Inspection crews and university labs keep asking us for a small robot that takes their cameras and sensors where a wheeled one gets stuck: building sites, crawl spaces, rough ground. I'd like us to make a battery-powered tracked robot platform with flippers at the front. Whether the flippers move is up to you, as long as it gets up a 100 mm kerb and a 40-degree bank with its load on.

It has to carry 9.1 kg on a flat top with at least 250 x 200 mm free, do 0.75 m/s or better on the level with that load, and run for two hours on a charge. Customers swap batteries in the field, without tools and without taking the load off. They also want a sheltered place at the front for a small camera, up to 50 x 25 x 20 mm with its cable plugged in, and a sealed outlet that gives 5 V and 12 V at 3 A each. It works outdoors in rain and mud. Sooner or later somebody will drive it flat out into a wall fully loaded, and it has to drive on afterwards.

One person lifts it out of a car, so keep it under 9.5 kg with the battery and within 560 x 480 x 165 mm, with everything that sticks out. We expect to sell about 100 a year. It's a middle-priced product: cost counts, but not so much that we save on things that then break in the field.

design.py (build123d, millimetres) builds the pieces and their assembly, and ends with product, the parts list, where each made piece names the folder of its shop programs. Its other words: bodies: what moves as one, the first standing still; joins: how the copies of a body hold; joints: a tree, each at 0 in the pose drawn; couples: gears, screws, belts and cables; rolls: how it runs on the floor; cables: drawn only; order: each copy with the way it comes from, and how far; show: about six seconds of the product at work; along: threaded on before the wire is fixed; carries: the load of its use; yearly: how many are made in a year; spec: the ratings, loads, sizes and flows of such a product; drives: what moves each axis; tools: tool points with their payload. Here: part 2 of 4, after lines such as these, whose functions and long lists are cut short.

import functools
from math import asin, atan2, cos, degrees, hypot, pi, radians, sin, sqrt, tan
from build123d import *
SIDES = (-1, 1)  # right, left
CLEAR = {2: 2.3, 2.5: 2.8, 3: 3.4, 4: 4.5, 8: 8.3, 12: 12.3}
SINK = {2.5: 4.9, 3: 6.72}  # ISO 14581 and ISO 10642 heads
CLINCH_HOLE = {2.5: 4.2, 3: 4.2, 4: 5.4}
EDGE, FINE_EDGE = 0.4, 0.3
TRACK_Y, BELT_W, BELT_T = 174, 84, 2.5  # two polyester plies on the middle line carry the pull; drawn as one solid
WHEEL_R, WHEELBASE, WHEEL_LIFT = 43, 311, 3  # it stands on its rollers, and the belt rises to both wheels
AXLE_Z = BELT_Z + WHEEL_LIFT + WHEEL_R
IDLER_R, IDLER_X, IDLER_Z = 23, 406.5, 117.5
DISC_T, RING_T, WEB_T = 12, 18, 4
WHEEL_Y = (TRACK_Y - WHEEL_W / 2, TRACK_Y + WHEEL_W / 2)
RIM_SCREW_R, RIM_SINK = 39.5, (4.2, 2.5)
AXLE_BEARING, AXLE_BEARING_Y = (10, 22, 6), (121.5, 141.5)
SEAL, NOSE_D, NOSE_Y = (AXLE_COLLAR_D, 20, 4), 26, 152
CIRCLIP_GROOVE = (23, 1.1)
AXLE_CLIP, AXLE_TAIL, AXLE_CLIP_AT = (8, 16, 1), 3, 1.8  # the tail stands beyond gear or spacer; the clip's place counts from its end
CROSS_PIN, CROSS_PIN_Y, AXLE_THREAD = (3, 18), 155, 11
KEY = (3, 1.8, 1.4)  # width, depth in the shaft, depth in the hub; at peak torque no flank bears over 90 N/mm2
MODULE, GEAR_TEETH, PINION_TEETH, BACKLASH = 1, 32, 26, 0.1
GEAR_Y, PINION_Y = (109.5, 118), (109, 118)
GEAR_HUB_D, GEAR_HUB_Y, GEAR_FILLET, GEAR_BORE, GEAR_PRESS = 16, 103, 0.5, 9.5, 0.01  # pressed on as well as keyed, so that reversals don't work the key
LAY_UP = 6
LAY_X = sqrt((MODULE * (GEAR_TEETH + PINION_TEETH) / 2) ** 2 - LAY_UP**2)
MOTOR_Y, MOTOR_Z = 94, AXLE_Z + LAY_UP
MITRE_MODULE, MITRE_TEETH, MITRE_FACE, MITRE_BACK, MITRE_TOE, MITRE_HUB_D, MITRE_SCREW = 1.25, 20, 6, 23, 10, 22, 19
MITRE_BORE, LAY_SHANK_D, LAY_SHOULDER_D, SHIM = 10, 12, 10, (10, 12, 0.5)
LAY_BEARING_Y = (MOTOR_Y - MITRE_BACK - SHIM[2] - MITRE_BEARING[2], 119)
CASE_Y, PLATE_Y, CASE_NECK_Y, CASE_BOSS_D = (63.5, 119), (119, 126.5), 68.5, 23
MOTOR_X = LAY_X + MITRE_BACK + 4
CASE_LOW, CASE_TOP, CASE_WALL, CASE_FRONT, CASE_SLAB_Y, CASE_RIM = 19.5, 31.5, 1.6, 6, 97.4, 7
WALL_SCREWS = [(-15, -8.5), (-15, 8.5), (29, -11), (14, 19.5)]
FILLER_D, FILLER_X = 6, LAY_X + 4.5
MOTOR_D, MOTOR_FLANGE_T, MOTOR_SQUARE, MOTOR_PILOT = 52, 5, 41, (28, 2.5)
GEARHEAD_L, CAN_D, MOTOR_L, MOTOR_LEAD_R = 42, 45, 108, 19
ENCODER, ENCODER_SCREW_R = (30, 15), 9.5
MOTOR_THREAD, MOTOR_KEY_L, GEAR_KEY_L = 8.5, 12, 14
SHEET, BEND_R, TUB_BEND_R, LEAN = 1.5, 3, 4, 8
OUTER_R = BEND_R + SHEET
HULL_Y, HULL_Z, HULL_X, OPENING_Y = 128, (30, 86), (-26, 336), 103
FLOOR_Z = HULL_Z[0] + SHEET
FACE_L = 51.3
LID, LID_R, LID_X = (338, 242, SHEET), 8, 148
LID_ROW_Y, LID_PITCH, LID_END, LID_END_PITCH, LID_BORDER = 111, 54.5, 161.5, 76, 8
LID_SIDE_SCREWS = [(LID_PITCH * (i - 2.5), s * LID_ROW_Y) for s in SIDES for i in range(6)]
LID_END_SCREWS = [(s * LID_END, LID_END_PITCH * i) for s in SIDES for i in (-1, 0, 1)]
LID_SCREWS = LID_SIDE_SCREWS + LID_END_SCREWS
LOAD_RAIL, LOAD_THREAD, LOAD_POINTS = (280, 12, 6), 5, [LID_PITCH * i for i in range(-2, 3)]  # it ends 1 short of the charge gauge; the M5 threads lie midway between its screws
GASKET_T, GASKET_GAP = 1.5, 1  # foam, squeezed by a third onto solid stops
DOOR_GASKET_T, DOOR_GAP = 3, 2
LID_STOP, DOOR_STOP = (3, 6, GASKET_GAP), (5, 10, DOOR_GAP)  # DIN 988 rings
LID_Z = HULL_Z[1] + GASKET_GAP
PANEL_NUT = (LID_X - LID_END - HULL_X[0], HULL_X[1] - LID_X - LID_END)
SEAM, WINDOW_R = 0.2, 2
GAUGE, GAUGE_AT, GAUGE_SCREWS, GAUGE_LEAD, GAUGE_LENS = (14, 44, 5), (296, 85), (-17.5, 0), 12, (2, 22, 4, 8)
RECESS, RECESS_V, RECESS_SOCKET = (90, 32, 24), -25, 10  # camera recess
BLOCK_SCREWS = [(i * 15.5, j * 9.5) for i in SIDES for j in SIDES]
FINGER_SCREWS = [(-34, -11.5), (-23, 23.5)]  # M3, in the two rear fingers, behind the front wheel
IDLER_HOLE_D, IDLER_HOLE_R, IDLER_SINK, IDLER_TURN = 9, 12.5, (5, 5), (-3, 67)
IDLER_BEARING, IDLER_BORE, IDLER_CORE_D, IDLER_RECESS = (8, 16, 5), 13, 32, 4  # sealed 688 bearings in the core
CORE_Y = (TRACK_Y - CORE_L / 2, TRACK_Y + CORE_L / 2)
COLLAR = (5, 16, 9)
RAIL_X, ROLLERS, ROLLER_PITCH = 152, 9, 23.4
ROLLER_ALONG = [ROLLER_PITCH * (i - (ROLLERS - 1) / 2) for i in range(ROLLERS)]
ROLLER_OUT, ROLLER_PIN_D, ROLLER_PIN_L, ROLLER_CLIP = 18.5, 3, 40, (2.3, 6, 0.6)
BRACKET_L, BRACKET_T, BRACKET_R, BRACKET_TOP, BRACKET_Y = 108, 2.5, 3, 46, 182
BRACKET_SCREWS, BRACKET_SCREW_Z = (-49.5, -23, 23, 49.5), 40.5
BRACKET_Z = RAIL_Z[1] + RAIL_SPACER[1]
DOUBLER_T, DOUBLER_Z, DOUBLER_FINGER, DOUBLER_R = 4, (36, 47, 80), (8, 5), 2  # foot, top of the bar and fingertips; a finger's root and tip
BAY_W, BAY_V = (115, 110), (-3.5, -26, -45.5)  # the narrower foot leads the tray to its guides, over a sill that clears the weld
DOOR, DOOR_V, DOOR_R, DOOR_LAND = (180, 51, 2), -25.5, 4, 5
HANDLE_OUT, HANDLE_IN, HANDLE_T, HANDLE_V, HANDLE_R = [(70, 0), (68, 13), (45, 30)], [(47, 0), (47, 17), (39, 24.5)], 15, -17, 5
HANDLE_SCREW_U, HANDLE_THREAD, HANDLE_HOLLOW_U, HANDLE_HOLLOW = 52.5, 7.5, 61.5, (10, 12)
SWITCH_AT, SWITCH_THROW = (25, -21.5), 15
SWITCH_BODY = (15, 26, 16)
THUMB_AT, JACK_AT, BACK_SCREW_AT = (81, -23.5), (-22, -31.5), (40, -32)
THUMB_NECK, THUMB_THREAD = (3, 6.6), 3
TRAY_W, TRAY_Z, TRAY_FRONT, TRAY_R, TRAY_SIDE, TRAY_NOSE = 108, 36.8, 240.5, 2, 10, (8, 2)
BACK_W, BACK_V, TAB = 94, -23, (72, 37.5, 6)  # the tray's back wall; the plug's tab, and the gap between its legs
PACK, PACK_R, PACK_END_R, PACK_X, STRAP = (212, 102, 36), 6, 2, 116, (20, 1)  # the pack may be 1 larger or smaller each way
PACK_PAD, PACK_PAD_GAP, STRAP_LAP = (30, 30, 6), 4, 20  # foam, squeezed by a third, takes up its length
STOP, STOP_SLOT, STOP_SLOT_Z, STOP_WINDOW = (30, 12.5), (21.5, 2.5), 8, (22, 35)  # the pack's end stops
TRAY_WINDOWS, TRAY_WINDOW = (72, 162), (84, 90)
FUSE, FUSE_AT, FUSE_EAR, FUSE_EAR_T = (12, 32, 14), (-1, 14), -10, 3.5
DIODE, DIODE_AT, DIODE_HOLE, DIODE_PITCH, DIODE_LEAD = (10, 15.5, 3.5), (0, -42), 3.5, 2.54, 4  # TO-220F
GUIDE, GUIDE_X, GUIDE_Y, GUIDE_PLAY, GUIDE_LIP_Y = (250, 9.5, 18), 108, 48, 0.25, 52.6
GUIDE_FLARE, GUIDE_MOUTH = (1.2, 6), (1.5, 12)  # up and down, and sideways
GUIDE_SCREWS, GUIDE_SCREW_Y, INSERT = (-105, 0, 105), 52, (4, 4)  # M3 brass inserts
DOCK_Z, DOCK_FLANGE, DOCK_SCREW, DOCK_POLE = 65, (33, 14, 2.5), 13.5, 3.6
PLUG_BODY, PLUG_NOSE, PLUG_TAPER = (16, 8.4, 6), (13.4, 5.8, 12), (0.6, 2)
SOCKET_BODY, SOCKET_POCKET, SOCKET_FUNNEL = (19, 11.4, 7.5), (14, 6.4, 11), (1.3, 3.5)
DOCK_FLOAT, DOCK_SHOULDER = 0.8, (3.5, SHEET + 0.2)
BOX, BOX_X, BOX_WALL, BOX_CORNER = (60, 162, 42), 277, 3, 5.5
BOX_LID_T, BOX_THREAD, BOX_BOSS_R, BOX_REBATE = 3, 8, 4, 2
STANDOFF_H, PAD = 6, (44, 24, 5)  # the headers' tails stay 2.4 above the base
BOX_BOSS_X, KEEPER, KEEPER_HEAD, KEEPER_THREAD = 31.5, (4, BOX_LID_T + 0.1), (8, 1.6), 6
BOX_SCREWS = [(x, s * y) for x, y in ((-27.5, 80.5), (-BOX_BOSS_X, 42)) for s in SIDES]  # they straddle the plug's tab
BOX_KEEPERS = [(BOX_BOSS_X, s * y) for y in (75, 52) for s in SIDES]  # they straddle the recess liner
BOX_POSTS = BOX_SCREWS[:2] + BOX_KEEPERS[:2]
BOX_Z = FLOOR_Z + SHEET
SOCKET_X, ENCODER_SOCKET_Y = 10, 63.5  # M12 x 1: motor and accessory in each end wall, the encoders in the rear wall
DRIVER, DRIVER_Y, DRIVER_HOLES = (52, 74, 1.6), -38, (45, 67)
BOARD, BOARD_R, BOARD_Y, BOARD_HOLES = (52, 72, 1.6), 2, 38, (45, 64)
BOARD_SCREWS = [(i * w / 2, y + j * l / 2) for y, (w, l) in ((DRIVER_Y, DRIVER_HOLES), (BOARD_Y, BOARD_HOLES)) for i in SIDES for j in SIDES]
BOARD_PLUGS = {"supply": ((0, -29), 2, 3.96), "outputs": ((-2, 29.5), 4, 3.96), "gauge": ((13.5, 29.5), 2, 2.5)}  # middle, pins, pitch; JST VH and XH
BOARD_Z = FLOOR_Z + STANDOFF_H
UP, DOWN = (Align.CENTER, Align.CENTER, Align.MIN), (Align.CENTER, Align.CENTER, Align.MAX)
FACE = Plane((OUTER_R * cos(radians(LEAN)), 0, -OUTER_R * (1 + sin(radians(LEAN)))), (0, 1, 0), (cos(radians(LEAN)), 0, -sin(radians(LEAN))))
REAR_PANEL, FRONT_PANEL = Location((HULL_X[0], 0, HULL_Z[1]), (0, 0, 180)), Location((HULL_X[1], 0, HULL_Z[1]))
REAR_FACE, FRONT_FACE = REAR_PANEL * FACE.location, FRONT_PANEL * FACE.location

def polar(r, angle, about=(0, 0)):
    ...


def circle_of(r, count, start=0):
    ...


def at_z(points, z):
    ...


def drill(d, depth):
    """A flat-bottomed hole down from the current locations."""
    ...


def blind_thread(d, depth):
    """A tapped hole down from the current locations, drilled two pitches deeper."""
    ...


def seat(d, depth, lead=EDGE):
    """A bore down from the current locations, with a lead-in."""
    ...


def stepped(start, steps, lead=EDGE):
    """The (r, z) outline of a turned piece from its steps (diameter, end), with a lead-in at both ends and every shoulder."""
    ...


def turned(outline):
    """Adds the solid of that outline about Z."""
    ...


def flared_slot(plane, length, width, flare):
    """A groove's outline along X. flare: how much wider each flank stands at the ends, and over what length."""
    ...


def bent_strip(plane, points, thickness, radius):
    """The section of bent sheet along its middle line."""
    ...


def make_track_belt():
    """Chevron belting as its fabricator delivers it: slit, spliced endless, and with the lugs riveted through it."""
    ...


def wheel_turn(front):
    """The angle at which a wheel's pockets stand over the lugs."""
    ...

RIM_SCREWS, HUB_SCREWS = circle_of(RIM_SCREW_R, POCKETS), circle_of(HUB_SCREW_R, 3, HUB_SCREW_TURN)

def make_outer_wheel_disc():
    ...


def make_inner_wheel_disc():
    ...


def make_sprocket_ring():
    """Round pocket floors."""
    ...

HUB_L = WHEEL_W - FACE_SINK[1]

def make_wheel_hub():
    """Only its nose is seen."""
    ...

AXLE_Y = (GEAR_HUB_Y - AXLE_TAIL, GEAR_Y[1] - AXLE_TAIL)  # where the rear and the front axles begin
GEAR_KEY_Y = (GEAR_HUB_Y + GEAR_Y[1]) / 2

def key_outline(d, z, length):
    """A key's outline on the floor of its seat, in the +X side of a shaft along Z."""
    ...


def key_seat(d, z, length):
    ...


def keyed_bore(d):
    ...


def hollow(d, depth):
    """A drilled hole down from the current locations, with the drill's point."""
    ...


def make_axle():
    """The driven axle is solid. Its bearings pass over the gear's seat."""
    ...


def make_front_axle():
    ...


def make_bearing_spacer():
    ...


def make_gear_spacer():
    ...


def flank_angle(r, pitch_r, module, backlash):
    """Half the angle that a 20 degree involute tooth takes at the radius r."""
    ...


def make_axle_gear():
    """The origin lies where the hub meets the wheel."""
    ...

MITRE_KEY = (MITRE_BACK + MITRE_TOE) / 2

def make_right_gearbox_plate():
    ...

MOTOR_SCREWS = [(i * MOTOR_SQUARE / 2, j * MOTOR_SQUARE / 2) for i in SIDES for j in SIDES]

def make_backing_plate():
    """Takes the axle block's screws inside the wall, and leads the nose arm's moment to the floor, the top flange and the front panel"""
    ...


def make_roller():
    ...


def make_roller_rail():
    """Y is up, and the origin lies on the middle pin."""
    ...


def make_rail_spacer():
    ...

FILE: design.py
def make_rail_bracket():
    """The origin lies where the hull's wall and the spacer's top meet; the foot points to +Y."""
    middle = BRACKET_T / 2
    with BuildPart() as bracket:
        extrude(bent_strip(Plane.YZ, [(middle, BRACKET_TOP - BRACKET_Z), (middle, middle), (BRACKET_Y - HULL_Y, middle)], BRACKET_T, BRACKET_R), BRACKET_L / 2, both=True)
        with Locations([(x, TRACK_Y - HULL_Y) for x in BRACKET_SCREWS], [Location((x, 0, BRACKET_SCREW_Z - BRACKET_Z), (90, 0, 0)) for x in BRACKET_SCREWS]):
            Hole(CLEAR[2.5] / 2)
    return bracket.part


def doubler_outline():
    """The origin lies amid the row of screws."""
    foot, bar, tip = (z - BRACKET_SCREW_Z for z in DOUBLER_Z)
    root, end = (w / 2 for w in DOUBLER_FINGER)
    top = [p for x in BRACKET_SCREWS for p in ((x - root, bar), (x - end, tip), (x + end, tip), (x + root, bar))]
    with BuildSketch() as outline:
        Polygon((top[0][0], foot), (top[-1][0], foot), *top[::-1], align=None)
        fillet([v for v in outline.vertices() if abs(v.Y - bar) > 0.01 or abs(v.X) < BRACKET_SCREWS[-1]], DOUBLER_R)
    return outline.sketch


def make_wall_doubler():
    """Takes the bracket's screws inside the wall, and leads the rail's moment to the floor and the top flange"""
    with BuildPart() as doubler:
        extrude(doubler_outline(), DOUBLER_T, dir=(0, 0, 1))
        with Locations([(x, 0) for x in BRACKET_SCREWS]):
            Hole(2.5 / 2)
    return doubler.part


# ---------------------------------------------------------------- hull


def hull_end(z):
    """How far the inside of an end panel lies beyond the end of the top flange, at that height."""
    return BEND_R / cos(radians(LEAN)) - (HULL_Z[1] - OUTER_R - z) * tan(radians(LEAN))


WALL_HOLES = ([((x, AXLE_Z), NOSE_D + 0.3) for x in (0, WHEELBASE)]
              + [((x0 + x, AXLE_Z + z), CLEAR[4]) for x0, screws in ((0, WALL_SCREWS), (WHEELBASE, BLOCK_SCREWS)) for x, z in screws]
              + [((WHEELBASE + x, AXLE_Z + z), CLEAR[3]) for x, z in FINGER_SCREWS]
              + [((RAIL_X + x, BRACKET_SCREW_Z), CLEAR[2.5]) for x in BRACKET_SCREWS])
GUIDE_FLOOR_SCREWS = [(GUIDE_X + x, s * GUIDE_SCREW_Y) for s in SIDES for x in GUIDE_SCREWS]
FLOOR_SCREWS = GUIDE_FLOOR_SCREWS + [(BOX_X + x, y) for x, y in BOX_POSTS]
TUB_CORNER = TUB_BEND_R + SHEET
SHOULDER_Z = HULL_Z[1] - TUB_CORNER  # where the walls' top bends begin
# Each wall's end follows the inside of the panel's bend, so that the seam runs unbroken round the corner: its reach, and the angle round the wall's own bend
HULL_EAR = [(hull_end(SHOULDER_Z), 0), *[(x, degrees(asin(z / TUB_CORNER))) for x, z in (polar(BEND_R - SEAM / 4, angle, (0, TUB_CORNER - OUTER_R)) for angle in (0, 30, 60, 90))]]


def make_hull_tub():
    """Floor, walls and top flanges in one bent sheet."""
    y, low, top = HULL_Y - SHEET / 2, HULL_Z[0] + SHEET / 2, HULL_Z[1] - SHEET / 2
    end = [(hull_end(HULL_Z[0]), HULL_Z[0]), (hull_end(SHOULDER_Z), SHOULDER_Z), (0, SHOULDER_Z), (0, HULL_Z[1])]
    with BuildPart() as between_panels:
        with BuildSketch(Plane.XZ):
            Polygon(*[(HULL_X[1] + x, z) for x, z in end], *[(HULL_X[0] - x, z) for x, z in end[::-1]], align=None)
            for point, d in WALL_HOLES:
                with Locations(point):
                    Circle(d / 2, mode=Mode.SUBTRACT)
        extrude(amount=2 * HULL_Y, both=True)
        for s in SIDES:
            for reach, angle in HULL_EAR:
                with BuildSketch(Location((sum(HULL_X) / 2, s * (HULL_Y - TUB_CORNER), SHOULDER_Z), (s * angle, 0, 0)) * Pos(0, s * (TUB_BEND_R + SHEET / 2))):
                    Rectangle(HULL_X[1] - HULL_X[0] + 2 * reach, 2 * SHEET)
            loft()
    with BuildPart() as tub:
        extrude(bent_strip(Plane.YZ, [(OPENING_Y, top), (y, top), (y, low), (-y, low), (-y, top), (-OPENING_Y, top)], SHEET, TUB_BEND_R), 2 * HULL_X[1], both=True)
        add(between_panels.part, mode=Mode.INTERSECT)
        with Locations([(LID_X + x, y, HULL_Z[1]) for x, y in LID_SIDE_SCREWS]):
            drill(CLINCH_HOLE[2.5], SHEET)
        with Locations(at_z(FLOOR_SCREWS, FLOOR_Z)):
            drill(CLEAR[3], SHEET)
    return tub.part


def end_panel(nut, window, nuts=()):
    """A sloped end of the hull with its share of the deck. The origin lies on the deck, where the bend begins."""
    ledge, foot = nut + LID_BORDER, FACE.from_local_coords((0, -FACE_L, -SHEET / 2))
    knee = foot.X + (-SHEET / 2 - foot.Z) * tan(radians(LEAN))
    with BuildPart() as panel:
        extrude(bent_strip(Plane.XZ, [(-ledge, -SHEET / 2), (knee, -SHEET / 2), (foot.X, foot.Z)], SHEET, BEND_R), HULL_Y, both=True)
        with Locations([(-ledge / 2, s * (OPENING_Y - SEAM + HULL_Y / 2)) for s in SIDES]):
            Box(ledge, HULL_Y, SHEET, align=DOWN, mode=Mode.SUBTRACT)
        with Locations([(-nut, i * LID_END_PITCH) for i in (-1, 0, 1)]):
            drill(CLINCH_HOLE[2.5], SHEET)
        with BuildSketch(FACE):
            add(window)
            for point in nuts:
                with Locations(point):
                    Circle(CLINCH_HOLE[4] / 2)
        extrude(amount=-SHEET, mode=Mode.SUBTRACT)
    return panel.part


THUMB_SCREWS = [(s * THUMB_AT[0], THUMB_AT[1]) for s in SIDES]


def bay_window():
    (wide, narrow), (top, step, sill) = BAY_W, BAY_V
    half = [(narrow / 2, sill), (narrow / 2, step - (wide - narrow) / 2), (wide / 2, step), (wide / 2, top)]
    with BuildSketch() as window:
        Polygon(*half, *[(-u, v) for u, v in half[::-1]], align=None)
        fillet(window.vertices(), WINDOW_R)
    return window.sketch


def recess_window():
    with BuildSketch() as window:
        with Locations((0, RECESS_V)):
            RectangleRounded(RECESS[0] - 1, RECESS[1] - 1, WINDOW_R)
    return window.sketch


def make_rear_panel():
    return end_panel(PANEL_NUT[0], bay_window(), THUMB_SCREWS)


def make_front_panel():
    return end_panel(PANEL_NUT[1], recess_window())


def make_recess_liner():
    """The back and both ends of the recess behind the front panel's window, open to +Z"""
    (w, h, depth), middle = RECESS, SHEET / 2
    x, z = w / 2 + middle, -depth - middle
    with BuildPart() as liner:
        extrude(bent_strip(Plane.XZ, [(-x, 0), (-x, z), (x, z), (x, 0)], SHEET, BEND_R), h / 2, both=True)
        with Locations(Location((-w / 2, 0, -RECESS_SOCKET), (0, 90, 0))):
            drill(CLEAR[12], SHEET)
    return liner.part


def recess_cheek_outline():
    with BuildSketch() as outline:
        Rectangle(RECESS[0] + 2 * SHEET, RECESS[2] + SHEET, align=(Align.CENTER, Align.MAX))
        fillet(outline.vertices().group_by(Axis.Y)[0], OUTER_R)
    return outline.sketch


def make_recess_cheek():
    """The recess's roof and floor. They follow the liner's bends, so that no corner stays open"""
    with BuildPart() as cheek:
        extrude(recess_cheek_outline(), SHEET / 2, both=True)
    return cheek.part


GAUGE_HOLES = [((GAUGE_AT[0] - LID_X, GAUGE_AT[1] + y), d) for y, d in ((GAUGE_SCREWS[0], CLEAR[2] + 0.2), (GAUGE_SCREWS[1], CLEAR[2] + 0.2), (GAUGE_LEAD, 4))]


def lid_outline():
    with BuildSketch() as outline:
        RectangleRounded(*LID[:2], LID_R)
        for point, d in GAUGE_HOLES + [(p, CLEAR[2.5]) for p in LID_SIDE_SCREWS]:
            with Locations(point):
                Circle(d / 2, mode=Mode.SUBTRACT)
    return outline.sketch


def make_lid():
    with BuildPart() as lid:
        extrude(lid_outline(), LID[2])
        with Locations(at_z(LID_END_SCREWS, LID[2])):
            CounterSinkHole(CLEAR[2.5] / 2, SINK[2.5] / 2, LID[2], 90)
    return lid.part


def make_load_rail():
    """Holds the load by its threads, and leads its pull through the lid's side screws to the hull's top flange"""
    length, width, height = LOAD_RAIL
    with BuildPart() as rail:
        with BuildSketch():
            RectangleRounded(length, width, 2)
        extrude(amount=height)
        chamfer(rail.edges().group_by(Axis.Z)[-1], EDGE)
        with Locations([(x, 0, height) for x in LOAD_POINTS]):
            drill(LOAD_THREAD, height)
        with Locations([(x, 0, height) for x, _ in LID_SIDE_SCREWS[:6]]):
            CounterSinkHole(CLEAR[2.5] / 2, SINK[2.5] / 2, height, 90)
    return rail.part


def lid_gasket_outline():
    with BuildSketch() as gasket:
        RectangleRounded(LID[0] - 2, LID[1] - 2, LID_R - 1)
        RectangleRounded(2 * (LID_END - LID_BORDER), 2 * OPENING_Y, 2, mode=Mode.SUBTRACT)
        with Locations(LID_SCREWS):
            Circle(LID_STOP[1] / 2 + 0.2, mode=Mode.SUBTRACT)
    return gasket.sketch


def make_lid_gasket():
    with BuildPart() as gasket:
        extrude(lid_gasket_outline(), GASKET_T)
    return gasket.part


# ---------------------------------------------------------------- battery drawer

HANDLE_SCREWS, BACK_SCREWS = [(s * HANDLE_SCREW_U, HANDLE_V) for s in SIDES], [(s * BACK_SCREW_AT[0], BACK_SCREW_AT[1]) for s in SIDES]
DOOR_FACE = REAR_FACE * Pos(0, 0, DOOR_GAP)


def door_outline():
    with BuildSketch() as door:
        with Locations((0, DOOR_V)):
            RectangleRounded(*DOOR[:2], DOOR_R)
        for points, d in ((THUMB_SCREWS, CLINCH_HOLE[4]), (HANDLE_SCREWS, CLEAR[4]), (BACK_SCREWS, CLEAR[3]), ([SWITCH_AT], CLEAR[12]), ([JACK_AT], CLEAR[8])):
            with Locations(points):
                Circle(d / 2, mode=Mode.SUBTRACT)
    return door.sketch


def make_battery_door():
    with BuildPart() as door:
        extrude(door_outline(), DOOR[2])
    return door.part


def door_gasket_outline():
    """A narrow frame, so that two thumb screws on its line of pressure squeeze it evenly."""
    with BuildSketch() as gasket:
        RectangleRounded(BAY_W[0] + 2 * DOOR_LAND, DOOR_LAND - BAY_V[2], DOOR_R, align=(Align.CENTER, Align.MAX))
        add(bay_window(), mode=Mode.SUBTRACT)
    return gasket.sketch


def make_door_gasket():
    with BuildPart() as gasket:
        extrude(door_gasket_outline(), DOOR_GASKET_T)
    return gasket.part


def handle_outline():
    half = HANDLE_IN[::-1] + HANDLE_OUT
    with BuildSketch() as outline:
        Polygon(*half, *[(-u, w) for u, w in half[::-1]], align=None)
        fillet([v for v in outline.vertices() if v.Y > 1], HANDLE_R)
    return outline.sketch


def make_handle():
    """The loop pulls the drawer and guards the switch. Its feet stand on Y = 0."""
    with BuildPart() as handle:
        extrude(handle_outline(), HANDLE_T / 2, both=True)
        chamfer(handle.edges().group_by(Axis.Z)[0] + handle.edges().group_by(Axis.Z)[-1], EDGE)
        with Locations([Location((u, 0, 0), (90, 0, 0)) for u, _ in HANDLE_SCREWS]):
            blind_thread(4, HANDLE_THREAD)
        with Locations([Location((s * HANDLE_HOLLOW_U, 0, 0), (90, 0, 0)) for s in SIDES]):
            hollow(*HANDLE_HOLLOW)
    return handle.part


BACK_TOP, TRAY_CORNER = (DOOR_FACE * Pos(0, BACK_V, -SHEET / 2)).position, TRAY_R + SHEET
TRAY_KNEE = BACK_TOP.X + (BACK_TOP.Z - TRAY_Z - SHEET / 2) * tan(radians(LEAN))
TRAY_X, TRAY_Y = (TRAY_KNEE + (TRAY_R + SHEET / 2) * tan(radians(45 - LEAN / 2)), TRAY_FRONT - TRAY_R), TRAY_W / 2 - TRAY_CORNER  # where its bends begin
SIDE_X = (TRAY_X[0] + SHEET, TRAY_X[1] - SHEET)
STOP_FACES = (PACK[0] / 2 + STRAP[1], PACK[0] / 2 + PACK_PAD_GAP + STRAP[1])  # behind and ahead of the pack's middle
STOP_X = (PACK_X - STOP_FACES[0] - TRAY_CORNER, PACK_X + STOP_FACES[1] - TRAY_R)  # where the stops' bends begin
TRAY_STUDS = [(FUSE_AT[0] + FUSE_EAR, FUSE_AT[1]), DIODE_AT]


def tray_floor():
    with BuildSketch() as floor:
        with Locations((sum(TRAY_X) / 2, 0)):
            Rectangle(TRAY_X[1] - TRAY_X[0], 2 * TRAY_Y)
        with Locations([(x, 0) for x in TRAY_WINDOWS]):
            RectangleRounded(*TRAY_WINDOW, 6, mode=Mode.SUBTRACT)
        with Locations([(x - SHEET, 0) for x in STOP_X]):
            RectangleRounded(*STOP_WINDOW, 1, align=(Align.MIN, Align.CENTER), mode=Mode.SUBTRACT)
            Rectangle(2 * SHEET, STOP[0])
        with Locations(TRAY_STUDS):
            Circle(3 / 2, mode=Mode.SUBTRACT)
    return floor.sketch


def back_openings():
    """What is cut from the tray's back wall, as it lies on the door."""
    with BuildSketch() as openings:
        with Locations(SWITCH_AT):
            RectangleRounded(SWITCH_BODY[0] + 1.5, SWITCH_BODY[1] + 1.5, 1)
        with Locations(JACK_AT):
            Circle(CLEAR[8] / 2 + 0.3)
        with Locations(BACK_SCREWS):
            Circle(CLINCH_HOLE[3] / 2)
    return openings.sketch


def dock_window(body, play, hole):
    with BuildSketch() as window:
        RectangleRounded(body[0] + 2 * play, body[1] + 2 * play, 1.6)
        with Locations([(s * DOCK_SCREW, 0) for s in SIDES]):
            Circle(hole / 2)
    return window.sketch


def plug_window():
    return dock_window(PLUG_BODY, DOCK_FLOAT, DOCK_SHOULDER[0] + 2 * DOCK_FLOAT)


def socket_window():
    return dock_window(SOCKET_BODY, 0.2, CLEAR[2.5])


def make_battery_tray():
    """A channel with a back wall for the door, a stop at each end of the pack, and a tab for the plug. The origin lies in its underside"""
    middle = SHEET / 2
    back = [(BACK_TOP.X, BACK_TOP.Z - TRAY_Z), (TRAY_KNEE, middle), (TRAY_X[0] + 1, middle)]
    tab = [(TRAY_X[1] - 1, middle), (TRAY_FRONT + middle, middle), (TRAY_FRONT + middle, TAB[1])]
    with BuildPart() as tray:
        extrude(tray_floor(), SHEET)
        extrude(bent_strip(Plane.XZ, back, SHEET, TRAY_R), BACK_W / 2, both=True)
        extrude(bent_strip(Plane.XZ, tab, SHEET, TRAY_R), TAB[0] / 2, both=True)
        with Locations((TRAY_FRONT, 0)):
            Box(2 * TRAY_CORNER, STOP_WINDOW[1], TAB[2], align=UP, mode=Mode.SUBTRACT)
        for s in SIDES:
            side = [(s * (TRAY_Y - 1), middle), (s * (TRAY_W / 2 - middle), middle), (s * (TRAY_W / 2 - middle), TRAY_SIDE)]
            extrude(bent_strip(Plane.YZ.offset(SIDE_X[0]), side, SHEET, TRAY_R), SIDE_X[1] - SIDE_X[0], dir=(1, 0, 0))
        with BuildSketch(Plane.XZ):
            Polygon((SIDE_X[1], TRAY_SIDE), (SIDE_X[1] - TRAY_NOSE[0], TRAY_SIDE), (SIDE_X[1], TRAY_SIDE - TRAY_NOSE[1]), align=None)
        extrude(amount=TRAY_W, both=True, mode=Mode.SUBTRACT)
        for x in STOP_X:
            stop = [(x - 1, middle), (x + TRAY_R + middle, middle), (x + TRAY_R + middle, STOP[1])]
            extrude(bent_strip(Plane.XZ, stop, SHEET, TRAY_R), STOP[0] / 2, both=True)
        with BuildSketch(Plane.YZ.offset(PACK_X)):
            with Locations((0, STOP_SLOT_Z)):
                RectangleRounded(*STOP_SLOT, 0.6)
        extrude(amount=STOP_FACES[1] + SHEET, both=True, mode=Mode.SUBTRACT)
        with BuildSketch(Pos(0, 0, -TRAY_Z) * DOOR_FACE):
            add(back_openings())
        extrude(amount=-SHEET, mode=Mode.SUBTRACT)
        with BuildSketch(Plane.YZ.offset(TRAY_FRONT)):
            with Locations((0, DOCK_Z - TRAY_Z)):
                add(plug_window())
        extrude(amount=SHEET, mode=Mode.SUBTRACT)
    return tray.part


def battery_pad_outline():
    with BuildSketch() as outline:
        RectangleRounded(*PACK_PAD[:2], 3)
    return outline.sketch


def make_battery_pad():
    with BuildPart() as pad:
        extrude(battery_pad_outline(), PACK_PAD[2])
    return pad.part


GUIDE_GROOVE = (TRAY_W / 2 + GUIDE_PLAY - GUIDE_Y, TRAY_SIDE + 2 * GUIDE_PLAY)  # depth and width
LEDGE_Z = TRAY_Z - FLOOR_Z
GROOVE_Z = LEDGE_Z + GUIDE_GROOVE[1] / 2


def guide_lip():
    """What stands above the ledge: the lip keeps back from the pack, and both ends open sideways."""
    length, width, _ = GUIDE
    half = [(length / 2, width), (length / 2, GUIDE_GROOVE[0] + GUIDE_MOUTH[0]), (length / 2 - GUIDE_MOUTH[1], GUIDE_LIP_Y - GUIDE_Y)]
    with BuildSketch() as lip:
        Polygon(*half, *[(-x, y) for x, y in half[::-1]], align=None)
    return lip.sketch


def make_tray_guide():
    """The tray's side slides on its ledge and under its lip. The grooved side lies on Y = 0"""
    with BuildPart() as guide:
        Box(*GUIDE[:2], LEDGE_Z, align=(Align.CENTER, Align.MIN, Align.MIN))
        extrude(guide_lip(), GUIDE[2], dir=(0, 0, 1))
        extrude(flared_slot(Plane.XZ * Pos(0, GROOVE_Z), GUIDE[0], GUIDE_GROOVE[1], GUIDE_FLARE), GUIDE_GROOVE[0], both=True, mode=Mode.SUBTRACT)
        with Locations([(x, GUIDE_SCREW_Y - GUIDE_Y) for x in GUIDE_SCREWS]):
            Cylinder(INSERT[0] / 2, LEDGE_Z, align=UP, mode=Mode.SUBTRACT)
    return guide.part


# ---------------------------------------------------------------- electronics box

# Where the motor, encoder and accessory sockets stand on the box, right and left; X is the way that an angled plug's cable leaves
SOCKETS = [[Plane((-SOCKET_X, s * BOX[1] / 2, DOCK_Z - BOX_Z), (-1, 0, 0), (0, s, 0)).location for s in SIDES],
           [Plane((-BOX[0] / 2, s * ENCODER_SOCKET_Y, DOCK_Z - BOX_Z), (0, s, 0), (-1, 0, 0)).location for s in SIDES],
           [Plane((SOCKET_X, s * BOX[1] / 2, DOCK_Z - BOX_Z), (1, 0, 0), (0, s, 0)).location for s in SIDES]]


def box_room(grow=0):
    with BuildSketch() as room:
        RectangleRounded(BOX[0] + 2 * (grow - BOX_WALL), BOX[1] + 2 * (grow - BOX_WALL), BOX_CORNER + grow)
    return room.sketch


def box_outline():
    with BuildSketch() as outline:
        add(box_room(BOX_WALL))
        with Locations(BOX_SCREWS + BOX_KEEPERS):
            Circle(BOX_BOSS_R)
        offset(amount=BOX_CORNER)
        offset(amount=-BOX_CORNER)
    return outline.sketch


def make_electronics_box():
    with BuildPart() as box:
        extrude(box_outline(), BOX[2], dir=(0, 0, 1))
        extrude(box_room(), BOX[2], mode=Mode.SUBTRACT)
        extrude(Pos(0, 0, BOX[2]) * box_room(BOX_REBATE), -GASKET_GAP, mode=Mode.SUBTRACT)
        with Locations(at_z(BOX_SCREWS + BOX_KEEPERS, BOX[2]), [Location(p, (180, 0, 0)) for p in at_z(BOX_POSTS, 0)]):
            blind_thread(3, BOX_THREAD)
        with Locations([place for pair in SOCKETS for place in pair]):
            drill(CLEAR[12], BOX_WALL)
        with BuildSketch(Plane.YZ.offset(-BOX[0] / 2)):
            with Locations((0, DOCK_Z - BOX_Z)):
                add(socket_window())
        extrude(amount=BOX_WALL, mode=Mode.SUBTRACT)
    return box.part


def box_base_outline():
    with BuildSketch() as outline:
        add(box_outline())
        for points, d in ((BOX_POSTS, CLEAR[3]), (BOARD_SCREWS, CLINCH_HOLE[3])):
            with Locations(points):
                Circle(d / 2, mode=Mode.SUBTRACT)
    return outline.sketch


def make_box_base():
    with BuildPart() as base:
        extrude(box_base_outline(), SHEET, dir=(0, 0, 1))
    return base.part


def box_lid_outline():
    with BuildSketch() as outline:
        add(box_outline())
        with Locations((BOX_BOSS_X, 0)):
            RectangleRounded(BOX[0] / 2, BOX[1], 2, align=(Align.MAX, Align.CENTER))
            Rectangle(2 * BOX_BOSS_R, BOX[1], align=(Align.MIN, Align.CENTER), mode=Mode.SUBTRACT)
        for points, d in ((BOX_SCREWS, CLEAR[3]), (BOX_KEEPERS, CLEAR[4])):
            with Locations(points):
                Circle(d / 2, mode=Mode.SUBTRACT)
    return outline.sketch


def box_gasket_outline():
    with BuildSketch() as outline:
        add(box_room(BOX_REBATE - 0.2))
        add(box_room(), mode=Mode.SUBTRACT)
    return outline.sketch


def make_box_lid():
    with BuildPart() as lid:
        extrude(box_lid_outline(), BOX_LID_T, dir=(0, 0, 1))
    return lid.part


def make_box_gasket():
    with BuildPart() as gasket:
        extrude(box_gasket_outline(), GASKET_T, dir=(0, 0, 1))
    return gasket.part


def board_pins(plug):
    (x, y), count, pitch = BOARD_PLUGS[plug]
    return [(x + pitch * (i - (count - 1) / 2), y) for i in range(count)]


def make_regulator_board():
    with BuildPart() as board:
        with BuildSketch():
            RectangleRounded(*BOARD[:2], BOARD_R)
            with GridLocations(*BOARD_HOLES, 2, 2):
                Circle(3.2 / 2, mode=Mode.SUBTRACT)
        extrude(amount=BOARD[2])
    return board.part


# ---------------------------------------------------------------- bought parts

CAP_HEAD, BUTTON_HEAD, HEX_KEY = {2: 3.8, 2.5: 4.5, 3: 5.5, 4: 7}, {2.5: (4.7, 1.4), 3: (5.7, 1.65), 4: (7.6, 2.2)}, {2: 1.5, 2.5: 1.5, 3: 2, 4: 2.5}


def hexagon(flats, z, height, mode=Mode.ADD):
    with BuildSketch(Plane.XY.offset(z)) as sketch:
        RegularPolygon(flats / 2, 6, major_radius=False)
    extrude(sketch.sketch, height, mode=mode)


def shank(d, length, top=0):
    tip = 0.12 * d
    return [(d / 2 - tip, -length), (d / 2, tip - length), (d / 2, top)]


def make_cap_screw(d, length):
    r = CAP_HEAD[d] / 2
    with BuildPart() as screw:
        turned([*shank(d, length), (r, 0), (r, 0.9 * d), (r - 0.1 * d, d)])
        hexagon(0.8 * d, d, -0.55 * d, Mode.SUBTRACT)
    return screw.part


def make_button_screw(d, length):
    r, height = BUTTON_HEAD[d][0] / 2, BUTTON_HEAD[d][1]
    with BuildPart() as screw:
        with BuildSketch(Plane.XZ):
            with BuildLine():
                Polyline((0.42 * r, height), (0, height), (0, -length), *shank(d, length), (r, 0), (r, 0.15 * height))
                RadiusArc((r, 0.15 * height), (0.42 * r, height), -r)
            make_face()
        revolve(axis=Axis.Z)
        hexagon(HEX_KEY[d], height, -0.7 * height, Mode.SUBTRACT)
    return screw.part


def make_flanged_screw(d, length):
    """ISO 7380-2."""
    with BuildPart() as screw:
        add(make_button_screw(d, length))
        Cylinder(2.35 * d / 2, 0.15 * d, align=UP)
    return screw.part


def make_shoulder_screw(size, reach, shoulder, head):
    d, length = shoulder
    with BuildPart() as screw:
        turned([*shank(size, length + reach, -length), (d / 2, -length), (d / 2, 0), (head[0] / 2, 0), (head[0] / 2, head[1])])
        hexagon(2, head[1], -1.3, Mode.SUBTRACT)
    return screw.part


def make_countersunk_screw(d, length):
    with BuildPart() as screw:
        turned([*shank(d, length, (d - SINK[d]) / 2), (SINK[d] / 2, 0)])
        hexagon(HEX_KEY[d], 0, -0.4 * d, Mode.SUBTRACT)
    return screw.part


def make_set_screw(d, length):
    with BuildPart() as screw:
        turned(shank(d, length))
        hexagon(d / 2, 0, -0.6 * d, Mode.SUBTRACT)
    return screw.part

def make_thumb_screw():
    """Captive: its thread is screwed through a nut in the door, in which its neck then runs free."""
    d, neck = THUMB_NECK
    with BuildPart() as screw:
        turned([*shank(4, neck + THUMB_THREAD, -neck), (d / 2, -neck), (d / 2, 0), (4, 0), (4, 4), (7.5, 4), (8, 4.5), (8, 7), (7.5, 7.5)])
        with Locations(at_z(circle_of(8.2, 24), 7.5)):
            drill(1.2, 3.5)
    return screw.part


def make_clinch_nut(d):
    with BuildPart() as nut:
        Cylinder((7.9 if d == 4 else 6.3) / 2, 2 if d == 4 else 1.5, align=UP)
        Cylinder(CLINCH_HOLE[d] / 2, 0.9, align=DOWN)
        Hole(d / 2)
    return nut.part


def make_clinch_stud(d, length):
    with BuildPart() as stud:
        turned([(d / 2, 0), (d / 2, length - 0.12 * d), (0.38 * d, length)])
    return stud.part


def make_lock_nut():
    """ISO 10511 M3."""
    with BuildPart() as nut:
        hexagon(5.5, 0, 2.4)
        turned([(2.6, 0), (2.6, 3.6), (2.2, 4)])
        Hole(3 / 2)
    return nut.part


def make_standoff():
    with BuildPart() as standoff:
        Cylinder(CLINCH_HOLE[3] / 2, STANDOFF_H, align=UP)
        Hole(3 / 2)
    return standoff.part


def make_insert():
    with BuildPart() as insert:
        Cylinder(INSERT[0] / 2, INSERT[1], align=DOWN)
        Hole(3 / 2)
    return insert.part


def make_thermal_pad():
    with BuildPart() as pad:
        Box(*PAD, align=UP)
    return pad.part


def make_thin_nut(d, flats, height):
    with BuildPart() as nut:
        hexagon(flats, 0, height)
        Hole(d / 2)
    return nut.part


def make_dowel(d, length):
    with BuildPart() as pin:
        turned(stepped(0, [(d, length)], 0.1 * d))
    return pin.part


def bearing_split(size):
    return round(size[0] + 0.32 * (size[1] - size[0]), 1)


def make_inner_ring(size):
    with BuildPart() as ring:
        Cylinder(bearing_split(size) / 2, size[2], align=UP)
        with Locations((0, 0, size[2]), Rot(180, 0, 0)):
            seat(size[0], size[2], 0.25)
    return ring.part


def make_outer_ring(size):
    with BuildPart() as ring:
        turned(stepped(0, [(size[1], size[2])], 0.3))
        Hole(bearing_split(size) / 2 + 0.05)
    return ring.part


def make_e_clip(size):
    core, outside, thickness = size
    with BuildPart() as clip:
        with BuildSketch():
            Circle(outside / 2)
            Circle(core / 2, mode=Mode.SUBTRACT)
            Rectangle(0.84 * core, outside, align=(Align.CENTER, Align.MIN), mode=Mode.SUBTRACT)
            for start in (-60, 170):
                with BuildLine(mode=Mode.PRIVATE) as relief:
                    CenterArc((0, 0), 0.3 * core + 0.17 * outside, start, 70)
                SlotArc(relief.wire(), 0.14 * outside, mode=Mode.SUBTRACT)
        extrude(amount=thickness)
    return clip.part


def make_circlip():
    """DIN 472, 22 x 1."""
    with BuildPart() as clip:
        with BuildSketch():
            Circle(CIRCLIP_GROOVE[0] / 2)
            with Locations((0, 0.5)):
                Circle(9.4, mode=Mode.SUBTRACT)
            with Locations((4, 8.9), (-4, 8.9)):
                Circle(1.6)
                Circle(0.7, mode=Mode.SUBTRACT)
            Rectangle(4.8, 12, align=(Align.CENTER, Align.MIN), mode=Mode.SUBTRACT)
        extrude(amount=1)
    return clip.part


def make_lip_seal():
    r, outside, width = SEAL[0] / 2, SEAL[1] / 2, SEAL[2]
    with BuildPart() as seal:
        with BuildSketch(Plane.XZ):
            Polygon((outside, 0), (outside, width), (r + 0.4, width), (r + 0.4, 2), (r, 1.4), (r, 0.8), (r + 1.2, 0.4), (r + 1.4, width - 1), (outside - 1, width - 1), (outside - 1, 0), align=None)
        revolve(axis=Axis.Z)
    return seal.part


def make_shim(size):
    with BuildPart() as shim:
        Cylinder(size[1] / 2, size[2], align=UP)
        Hole(size[0] / 2 + 0.05)
    return shim.part


def make_key(d, length):
    """The origin lies on its shaft's axis."""
    with BuildPart() as key:
        extrude(key_outline(d, 0, length), KEY[0])
    return key.part


def make_grease_plug():
    """Its barb snaps behind the case's wall."""
    r = FILLER_D / 2
    with BuildPart() as plug:
        turned([(r - 0.5, -CASE_WALL - 2), (r + 0.6, -CASE_WALL), (r, -CASE_WALL), (r, 0), (r + 1.5, 0), (r + 1.5, 0.8), (r + 0.8, 1.5)])
    return plug.part


def make_collar():
    bore, outside, width = COLLAR
    with BuildPart() as collar:
        turned(stepped(0, [(outside, width)]))
        Hole(bore / 2)
        Box(outside, 0.5, width, align=UP, mode=Mode.SUBTRACT)
        with Locations([Location((s * 5.2, 2.5, width / 2), (-90, 0, 0)) for s in SIDES]):
            Cylinder(2.1, outside, align=UP, mode=Mode.SUBTRACT)
            add(make_cap_screw(2, 6))
    return collar.part


def make_mitre_gear():
    """The origin is the apex of its pitch cone."""
    pitch_r = MITRE_MODULE * MITRE_TEETH / 2
    cone = pitch_r * sqrt(2)
    toe, depth = 1 - MITRE_FACE / cone, 1.25 * MITRE_MODULE
    radii = [cone + h for h in (-depth - 0.3, -0.6 * MITRE_MODULE, 0, 0.5 * MITRE_MODULE, MITRE_MODULE)]
    flank = [polar(r, flank_angle(r, cone, MITRE_MODULE, 0.2), (-cone, 0)) for r in radii]
    with BuildPart() as tooth:
        for scale_by in (1, toe):
            with BuildSketch(Plane((pitch_r * scale_by, 0, -pitch_r * scale_by), (1, 0, 1), (-1, 0, 1))):
                Polygon(*[(x * scale_by, -y * scale_by) for x, y in flank], *[(x * scale_by, y * scale_by) for x, y in flank[::-1]], align=None)
        loft(ruled=True)
    heel = (pitch_r - depth / sqrt(2), -pitch_r - depth / sqrt(2))
    with BuildPart() as gear:
        turned([(MITRE_HUB_D / 2 - EDGE, -MITRE_BACK), (MITRE_HUB_D / 2, EDGE - MITRE_BACK), (MITRE_HUB_D / 2, heel[1] - 0.6), (heel[0] + 0.2, heel[1] - 0.2),
                (heel[0] * toe - 0.1, heel[1] * toe + 0.1), (heel[0] * toe - 1.2, -MITRE_TOE)])
        with PolarLocations(0, MITRE_TEETH):
            add(tooth.part)
        extrude(keyed_bore(MITRE_BORE), -MITRE_BACK, mode=Mode.SUBTRACT)
        with Locations(Location((0, MITRE_HUB_D / 2, -MITRE_SCREW), (-90, 0, 0))):
            drill(4, MITRE_HUB_D / 2)
    return gear.part


OUTPUT_SEAT = MOTOR_X - LAY_X - MITRE_BACK


def make_gearmotor():
    """The origin lies in the flange's face, and the shaft points to +Z."""
    with BuildPart() as motor:
        with BuildSketch():
            RectangleRounded(MOTOR_D, MOTOR_D, 5)
            with Locations(MOTOR_SCREWS):
                Circle(CLEAR[3] / 2, mode=Mode.SUBTRACT)
        extrude(amount=-MOTOR_FLANGE_T)
        turned(stepped(-MOTOR_L, [(CAN_D - 1, 6 - MOTOR_L), (CAN_D, -GEARHEAD_L), (MOTOR_D - 0.2, -1), (MOTOR_PILOT[0] - 0.04, MOTOR_PILOT[1])]))
        with Locations((0, 0, MOTOR_PILOT[1])):
            drill(LAY_SHANK_D + 0.1, 16)
        with Locations([Location((0, s * ENCODER_SCREW_R, -MOTOR_L), (180, 0, 0)) for s in SIDES]):
            drill(2.5, 6)
        with Locations([(0, s * MOTOR_LEAD_R, -MOTOR_L) for s in SIDES]):
            Box(4.8, 3, 5, align=DOWN)
    return motor.part


def make_gearmotor_shaft():
    with BuildPart() as shaft:
        turned(stepped(MOTOR_PILOT[1] - 15.9, [(LAY_SHANK_D, OUTPUT_SEAT), (MITRE_BORE, OUTPUT_SEAT + MITRE_BACK - MITRE_TOE + 0.5)], 0.3))
        key_seat(MITRE_BORE, OUTPUT_SEAT + MITRE_BACK - MITRE_KEY, MOTOR_KEY_L)
    return shaft.part


def make_encoder():
    with BuildPart() as encoder:
        turned(stepped(0, [(ENCODER[0], ENCODER[1])], 1))
        with Locations((ENCODER[0] / 2 - 2, 0, ENCODER[1] / 2)):
            Box(8, 14, 6)
        with Locations([(0, s * ENCODER_SCREW_R, ENCODER[1]) for s in SIDES]):
            drill(CLEAR[2.5], ENCODER[1])
            drill(5.2, ENCODER[1] - 3)
    return encoder.part


def make_battery_pack():
    with BuildPart() as pack:
        Box(*PACK, align=UP)
        fillet(pack.edges().filter_by(Axis.X), PACK_R)
        fillet(pack.edges().group_by(Axis.X)[0] + pack.edges().group_by(Axis.X)[-1], PACK_END_R)
    return pack.part


def make_battery_strap():
    """One layer lies along the pack's top. Each end goes through a stop's slot and back over that stop, and its hooks close on the loops of the standing part."""
    t, top, slot = STRAP[1], SHEET + PACK[2], STOP_SLOT_Z + STOP_SLOT[1] / 2
    over, back = STOP[1] + t, SHEET + t
    end = [(-t, top), (-t, slot - t), (back, slot - t), (back, over), (t, over), (t, over + STRAP_LAP), (0, over + STRAP_LAP), (0, top + t)]  # from the stop's face
    with BuildPart() as strap:
        with BuildSketch(Plane.XZ):
            Polygon(*[(STOP_FACES[1] + x, z) for x, z in end], *[(-STOP_FACES[0] - x, z) for x, z in end[::-1]], align=None)
            with Locations([(s * (face + SHEET / 2), slot) for s, face in zip(SIDES, STOP_FACES)]):
                Rectangle(SHEET, STOP[1] - slot, align=(Align.CENTER, Align.MIN), mode=Mode.SUBTRACT)
        extrude(amount=STRAP[0] / 2, both=True)
    return strap.part


def make_fuse_holder():
    with BuildPart() as holder:
        Box(*FUSE, align=UP)
        fillet(holder.edges().filter_by(Axis.Z), 2)
        with Locations((FUSE_EAR + 1, 0)):
            Box(10, 8, FUSE_EAR_T, align=UP)
        with Locations((FUSE_EAR, 0, FUSE_EAR_T)):
            drill(CLEAR[3], FUSE_EAR_T)
    return holder.part


DIODE_LEADS = [(DIODE_PITCH * i, DIODE[1] - DIODE_HOLE + DIODE_LEAD, 2.5) for i in (-1, 0, 1)]  # charging anode, cathode, braking anode


def make_twin_diode():
    """The origin lies under its hole."""
    with BuildPart() as diode:
        with Locations((0, -DIODE_HOLE)):
            Box(*DIODE, align=(Align.CENTER, Align.MIN, Align.MIN))
        Hole(3.2 / 2)
        with Locations(DIODE_LEADS):
            Box(1, DIODE_LEAD, 0.6, align=(Align.CENTER, Align.MAX, Align.CENTER))
    return diode.part


def make_power_switch():
    """The origin lies in the face that bears on the door."""
    with BuildPart() as switch:
        Box(*SWITCH_BODY, align=DOWN)
        Cylinder(6, 8, align=UP)
        with Locations([(0, s * 7, -SWITCH_BODY[2]) for s in SIDES]):
            Box(6.3, 3, 4, align=DOWN)
        with Locations(Location((0, 0, 6), (-SWITCH_THROW, 0, 0))):
            Cone(1.6, 2.5, 12, align=UP)
            with Locations((0, 0, 12)):
                Sphere(2.6)
    return switch.part


def make_charging_jack():
    with BuildPart() as jack:
        turned([(3.25, -13), (3.25, -8), (4, -8), (4, 0), (5, 0), (5, 2)])
        with Locations((0, 0, 2)):
            drill(5.6, 10)
            Cylinder(1, 10.5, align=DOWN)
    return jack.part


def make_jack_cap():
    """It is 3% under the size of the jack's rim. Its tether is left out"""
    with BuildPart() as cap:
        turned([(6.25, 0), (6.25, 3.5), (5.5, 4.2)])
        Cylinder(4.85, 2, align=UP, mode=Mode.SUBTRACT)
        with Locations((0, 0, 2)):
            Cylinder(2.8, 5, align=DOWN)
            drill(2.4, 5)
        with Locations((7, 0, 2.7)):
            Box(5, 5, 1.5, align=UP)
    return cap.part


def dock_half(body):
    """Adds a flange on Z = 0, with the body and the solder cups toward -Z."""
    with BuildSketch() as flange:
        RectangleRounded(*DOCK_FLANGE[:2], 3)
        with Locations([(s * DOCK_SCREW, 0) for s in SIDES]):
            Circle(2.5 / 2, mode=Mode.SUBTRACT)
    extrude(flange.sketch, DOCK_FLANGE[2])
    extrude(dock_section(body, 0), -body[2])
    with Locations([(s * DOCK_POLE, 0, -body[2]) for s in SIDES]):
        Cylinder(2, 4, align=DOWN)


def dock_section(size, z, grow=0):
    with BuildSketch(Plane.XY.offset(z)) as section:
        RectangleRounded(size[0] + 2 * grow, size[1] + 2 * grow, 1.6 + grow)
    return section.sketch


def make_battery_plug():
    tip = DOCK_FLANGE[2] + PLUG_NOSE[2]
    with BuildPart() as plug:
        dock_half(PLUG_BODY)
        extrude(dock_section(PLUG_NOSE, 0), tip - PLUG_TAPER[1])
        loft([dock_section(PLUG_NOSE, tip - PLUG_TAPER[1]), dock_section(PLUG_NOSE, tip, -PLUG_TAPER[0])], ruled=True)
    return plug.part


def make_battery_socket():
    mouth = DOCK_FLANGE[2] + BOX_WALL
    with BuildPart() as socket:
        dock_half(SOCKET_BODY)
        extrude(dock_section(SOCKET_BODY, 0), mouth)
        extrude(dock_section(SOCKET_POCKET, mouth), -SOCKET_POCKET[2], mode=Mode.SUBTRACT)
        loft([dock_section(SOCKET_POCKET, mouth - SOCKET_FUNNEL[1]), dock_section(SOCKET_POCKET, mouth, SOCKET_FUNNEL[0])], ruled=True, mode=Mode.SUBTRACT)
    return socket.part


def make_panel_socket():
    """M12 x 1, held by a nut behind the wall; Z points out of the wall."""
    with BuildPart() as socket:
        turned([(4.5, -10), (4.5, -7), (6, -7), (6, 11)])
        hexagon(15, 0, 3)
        with Locations((0, 0, 11)):
            drill(8.2, 7)
    return socket.part


PLUG_EXIT, STRAIGHT_EXIT = (30, 0, 26), (0, 0, 46)


def make_cable_plug():
    """An angled M12 plug, with the origin of its socket; the cable leaves along +X."""
    with BuildPart() as plug:
        turned(stepped(4, [(15, 16), (12, PLUG_EXIT[2] + 6)], 0.8))
        with Locations(Location((0, 0, PLUG_EXIT[2]), (0, 90, 0))):
            Cone(5.2, 3.8, PLUG_EXIT[0], align=UP)
        with Locations((0, 0, 11)):
            drill(12, 7)
    return plug.part


def make_straight_plug():
    with BuildPart() as plug:
        turned(stepped(4, [(15, 16), (12, 34), (8, STRAIGHT_EXIT[2])], 0.8))
        with Locations((0, 0, 11)):
            drill(12, 7)
    return plug.part


def make_socket_cap():
    with BuildPart() as cap:
        turned(stepped(4, [(15, 13)], 0.8))
        with Locations((0, 0, 11)):
            drill(12, 7)
    return cap.part


DRIVER_TERMINALS = [(6.35 * (i - 2.5), DRIVER[1] / 2 - 6, DRIVER[2] + 11) for i in range(6)]  # M1A, M1B, B+, B-, M2B, M2A
DRIVER_HEADERS = [(x, 5 - DRIVER[1] / 2, DRIVER[2] + 9) for x in (-12, 0, 12)]  # two encoders, commands


def make_motor_driver():
    with BuildPart() as driver:
        Box(*DRIVER, align=UP)
        with GridLocations(*DRIVER_HOLES, 2, 2):
            Hole(3.2 / 2)
        with Locations((0, 0, DRIVER[2])):
            Box(46, 30, 3, align=UP)
            with GridLocations(4.4, 1, 11, 1):
                Box(1.4, 30, 13, align=UP)
            with Locations((-12, 20.5), (12, 20.5)):
                Cylinder(4.5, 13, align=UP)
            with Locations((0, DRIVER_TERMINALS[0][1])):
                Box(38, 9, 11, align=UP)
            with Locations([h[:2] for h in DRIVER_HEADERS]):
                Box(10, 5, 9, align=UP)
            with Locations((0, -22)):
                Box(10, 10, 1.4, align=UP)
    return driver.part


def gauge_window():
    with BuildSketch(Plane.XY.offset(GAUGE[2])) as window:
        with Locations(GAUGE_LENS[2:]):
            Rectangle(*GAUGE_LENS[:2])
    return window.sketch


def make_charge_gauge():
    with BuildPart() as gauge:
        Box(*GAUGE, align=UP)
        extrude(gauge_window(), -1, mode=Mode.SUBTRACT)
        with Locations([(0, y) for y in GAUGE_SCREWS]):
            Hole(2 / 2)
    return gauge.part


def make_gauge_led_bar():
    with BuildPart() as bar:
        extrude(gauge_window(), -1)
        with Locations((*GAUGE_LENS[2:], GAUGE[2])):
            with GridLocations(1, GAUGE_LENS[1] / 8, 1, 7):
                Box(GAUGE_LENS[0], 0.3, 0.3, align=DOWN, mode=Mode.SUBTRACT)
    return bar.part


# ---------------------------------------------------------------- places

FLIP = Rot(180, 0, 0)


def outward(s, x, y, z, turn=0):
    """A place on side s whose Z points away from the middle plane; turn lifts its X."""
    return Location((x, s * y, z), (-90 * s, 0, -s * turn))


def pinion_turn():
    """The angle at which the pinion's teeth stand in the axle gear's gaps."""
    line = degrees(atan2(LAY_UP, LAY_X))
    lead = (wheel_turn(0) - line) % (360 / GEAR_TEETH)
    return (line + 180 + (180 - lead * GEAR_TEETH) / PINION_TEETH) % (360 / PINION_TEETH)


AXLES = [outward(s, front * WHEELBASE, 0, AXLE_Z, wheel_turn(front)) for s in SIDES for front in (0, 1)]
GEARBOXES = [outward(s, 0, PLATE_Y[0], AXLE_Z) for s in SIDES]
PINIONS = [outward(s, LAY_X, MOTOR_Y, MOTOR_Z, pinion_turn()) for s in SIDES]
MOTORS = [Plane((MOTOR_X, s * MOTOR_Y, MOTOR_Z), (0, -s, 0), (-1, 0, 0)).location for s in SIDES]
OUTPUTS = [motor * Rot(0, 0, s * (pinion_turn() + 180 / MITRE_TEETH)) for s, motor in zip(SIDES, MOTORS)]
MITRES = [place for pinion, output in zip(PINIONS, OUTPUTS) for place in (pinion, output * Pos(0, 0, MOTOR_X - LAY_X))]
ENCODERS = [motor * Pos(0, 0, -MOTOR_L) * FLIP for motor in MOTORS]
IDLERS = [outward(s, IDLER_X, 0, IDLER_Z, turn) for s, turn in zip(SIDES, IDLER_TURN)]
IDLER_BEARING_Y = (CORE_Y[0], CORE_Y[1] - IDLER_BEARING[2])
ROLLER_SPOTS = [(s, RAIL_X + x, way) for s in SIDES for x in ROLLER_ALONG for way in (s, -s)]
TRAY, BOX_AT, LID_AT = Pos(0, 0, TRAY_Z), Pos(BOX_X, 0, BOX_Z), Pos(LID_X, 0, LID_Z)
GAUGE_ON = Pos(*GAUGE_AT, LID_Z + LID[2])
LINER = FRONT_FACE * Pos(0, RECESS_V, -SHEET)
PAYLOAD_SOCKET = LINER * Location((-RECESS[0] / 2, 0, -RECESS_SOCKET), (0, 90, 0))
DOCK_PLUG = Plane((TRAY_FRONT + SHEET, 0, DOCK_Z), (0, 1, 0), (1, 0, 0)).location
DOCK_SOCKET = Plane((BOX_X - BOX[0] / 2 + BOX_WALL + DOCK_FLANGE[2], 0, DOCK_Z), (0, 1, 0), (-1, 0, 0)).location
BOX_SOCKETS = [[BOX_AT * place for place in pair] for pair in SOCKETS]
DRIVER_AT, BOARD_AT = Pos(BOX_X, DRIVER_Y, BOARD_Z), Pos(BOX_X, BOARD_Y, BOARD_Z)
SWITCH_ON, JACK_ON, FUSE_ON = DOOR_FACE * Pos(*SWITCH_AT), DOOR_FACE * Pos(*JACK_AT, DOOR[2]), Pos(*FUSE_AT, TRAY_Z + SHEET)
DIODE_ON = Pos(*DIODE_AT, TRAY_Z + SHEET)


def along(places, piece, *zs):
    """Copies of a piece at each z of each place."""
    return [place * Pos(0, 0, z) * piece for place in places for z in zs]


def pattern(places, piece, points, z, turn=Location()):
    """Copies of a piece at each point of each place."""
    return [place * Pos(*point, z) * turn * piece for place in places for point in points]


def both_sides(piece, points, y, x0=0, z0=AXLE_Z, turn=Location()):
    """Copies of a piece at the same (x, z) on the right and on the left."""
    return [outward(s, x0 + x, y, z0 + z) * turn * piece for s in SIDES for x, z in points]


if __name__ == "__main__":
    belt, small_nut, panel_socket, cable_plug, mitre = make_track_belt(), make_clinch_nut(2.5), make_panel_socket(), make_cable_plug(), make_mitre_gear()
    door_nut, box_screw, panel_nut, collar = make_clinch_nut(4), make_button_screw(3, 10), make_thin_nut(12, 15, 2.5), make_collar()
    rail, rail_spacer, bracket, guide = make_roller_rail(), make_rail_spacer(), make_rail_bracket(), make_tray_guide()
    roller, roller_clip, doubler, backing = make_roller(), make_e_clip(ROLLER_CLIP), make_wall_doubler(), make_backing_plate()
    axle_clip, grease_plug, (mitre_bearing, lay_bearing) = make_e_clip(AXLE_CLIP), make_grease_plug(), (y - MOTOR_Y for y in LAY_BEARING_Y)
    assembly = Compound(children=[
        Location() * make_hull_tub(),  # Hull tub-1
        REAR_PANEL * make_rear_panel(),  # Rear panel-1
        FRONT_PANEL * make_front_panel(),  # Front panel-1
        LINER * make_recess_liner(),  # Recess liner-1
        *pattern([LINER], make_recess_cheek(), [(0, s * (RECESS[1] + SHEET) / 2) for s in SIDES], 0, Rot(90, 0, 0)),  # Recess cheek
        *pattern([Pos(LID_X, 0)], small_nut, LID_SCREWS, HULL_Z[1] - SHEET, FLIP),  # Lid nut
        *[Location((RAIL_X, s * (HULL_Y - SHEET), BRACKET_SCREW_Z), (90, 90 - 90 * s, 0)) * doubler for s in SIDES],  # Wall doubler
        *pattern([REAR_FACE], door_nut, THUMB_SCREWS, -SHEET, FLIP),  # Door nut
        Pos(LID_X, 0, LID_Z - GASKET_T) * make_lid_gasket(),  # Lid gasket-1
        LID_AT * make_lid(),  # Lid-1
        *pattern([LID_AT], make_shim(LID_STOP), LID_SCREWS, -GASKET_GAP),  # Lid stop ring
        *pattern([LID_AT], make_countersunk_screw(2.5, 6), LID_END_SCREWS, LID[2]),  # Lid screw, thread lock
        *pattern([LID_AT], make_load_rail(), [(0, s * LID_ROW_Y) for s in SIDES], LID[2]),  # Load rail
        *pattern([LID_AT], make_countersunk_screw(2.5, 12), LID_SIDE_SCREWS, LID[2] + LOAD_RAIL[2]),  # Load rail screw, thread lock
        GAUGE_ON * make_charge_gauge(),  # Charge gauge-1
        GAUGE_ON * make_gauge_led_bar(),  # Gauge LED bar-1
        *pattern([GAUGE_ON], make_cap_screw(2, 6), [(0, y) for y in GAUGE_SCREWS], -LID[2], FLIP),  # Gauge screw
        *[Location((0, s * TRACK_Y, AXLE_Z), (90, 0, 0)) * belt for s in SIDES],  # Track belt
        *along(AXLES[::2], make_axle(), AXLE_Y[0]),  # Axle
        *along(AXLES[1::2], make_front_axle(), AXLE_Y[1]),  # Front axle
        *along(AXLES, make_inner_ring(AXLE_BEARING), *AXLE_BEARING_Y),  # Axle bearing inner ring
        *along(AXLES, make_outer_ring(AXLE_BEARING), *AXLE_BEARING_Y),  # Axle bearing outer ring
        *along(AXLES, make_bearing_spacer(), AXLE_BEARING_Y[0] + AXLE_BEARING[2]),  # Bearing spacer
        *along(AXLES, make_circlip(), AXLE_BEARING_Y[0] - 1.05),  # Bearing circlip
        *along(AXLES, make_lip_seal(), NOSE_Y - SEAL[2]),  # Axle seal
        *[place * Pos(0, 0, y + AXLE_CLIP_AT) * axle_clip for place, y in zip(AXLES, 2 * AXLE_Y)],  # Axle clip
        *pattern(AXLES, make_dowel(*CROSS_PIN), [(0, CROSS_PIN[1] / 2)], CROSS_PIN_Y, Rot(90, 0, 0)),  # Cross pin
        *along(AXLES, make_gear_spacer(), GEAR_Y[1]),  # Gear spacer
        *along(AXLES[::2], make_axle_gear(), GEAR_Y[0]),  # Axle gear
        *along(AXLES[::2], make_key(GEAR_BORE, GEAR_KEY_L), GEAR_KEY_Y),  # Gear key
        *along(AXLES, make_wheel_hub(), WHEEL_Y[0]),  # Wheel hub
        *along(AXLES, make_inner_wheel_disc(), WHEEL_Y[0]),  # Inner wheel disc
        *along(AXLES, make_sprocket_ring(), TRACK_Y),  # Sprocket ring
        *along(AXLES, make_outer_wheel_disc(), WHEEL_Y[1] - DISC_T),  # Outer wheel disc
        *pattern(AXLES, make_countersunk_screw(3, 10), HUB_SCREWS, WHEEL_Y[0], FLIP),  # Hub screw, thread lock
        *pattern(AXLES, make_cap_screw(2, 35), RIM_SCREWS, WHEEL_Y[1] - RIM_SINK[1]),  # Rim screw
        *along(AXLES, make_button_screw(4, 16), WHEEL_Y[0] + HUB_L),  # Wheel screw, thread lock
        GEARBOXES[0] * make_right_gearbox_plate(),  # Right gearbox plate-1
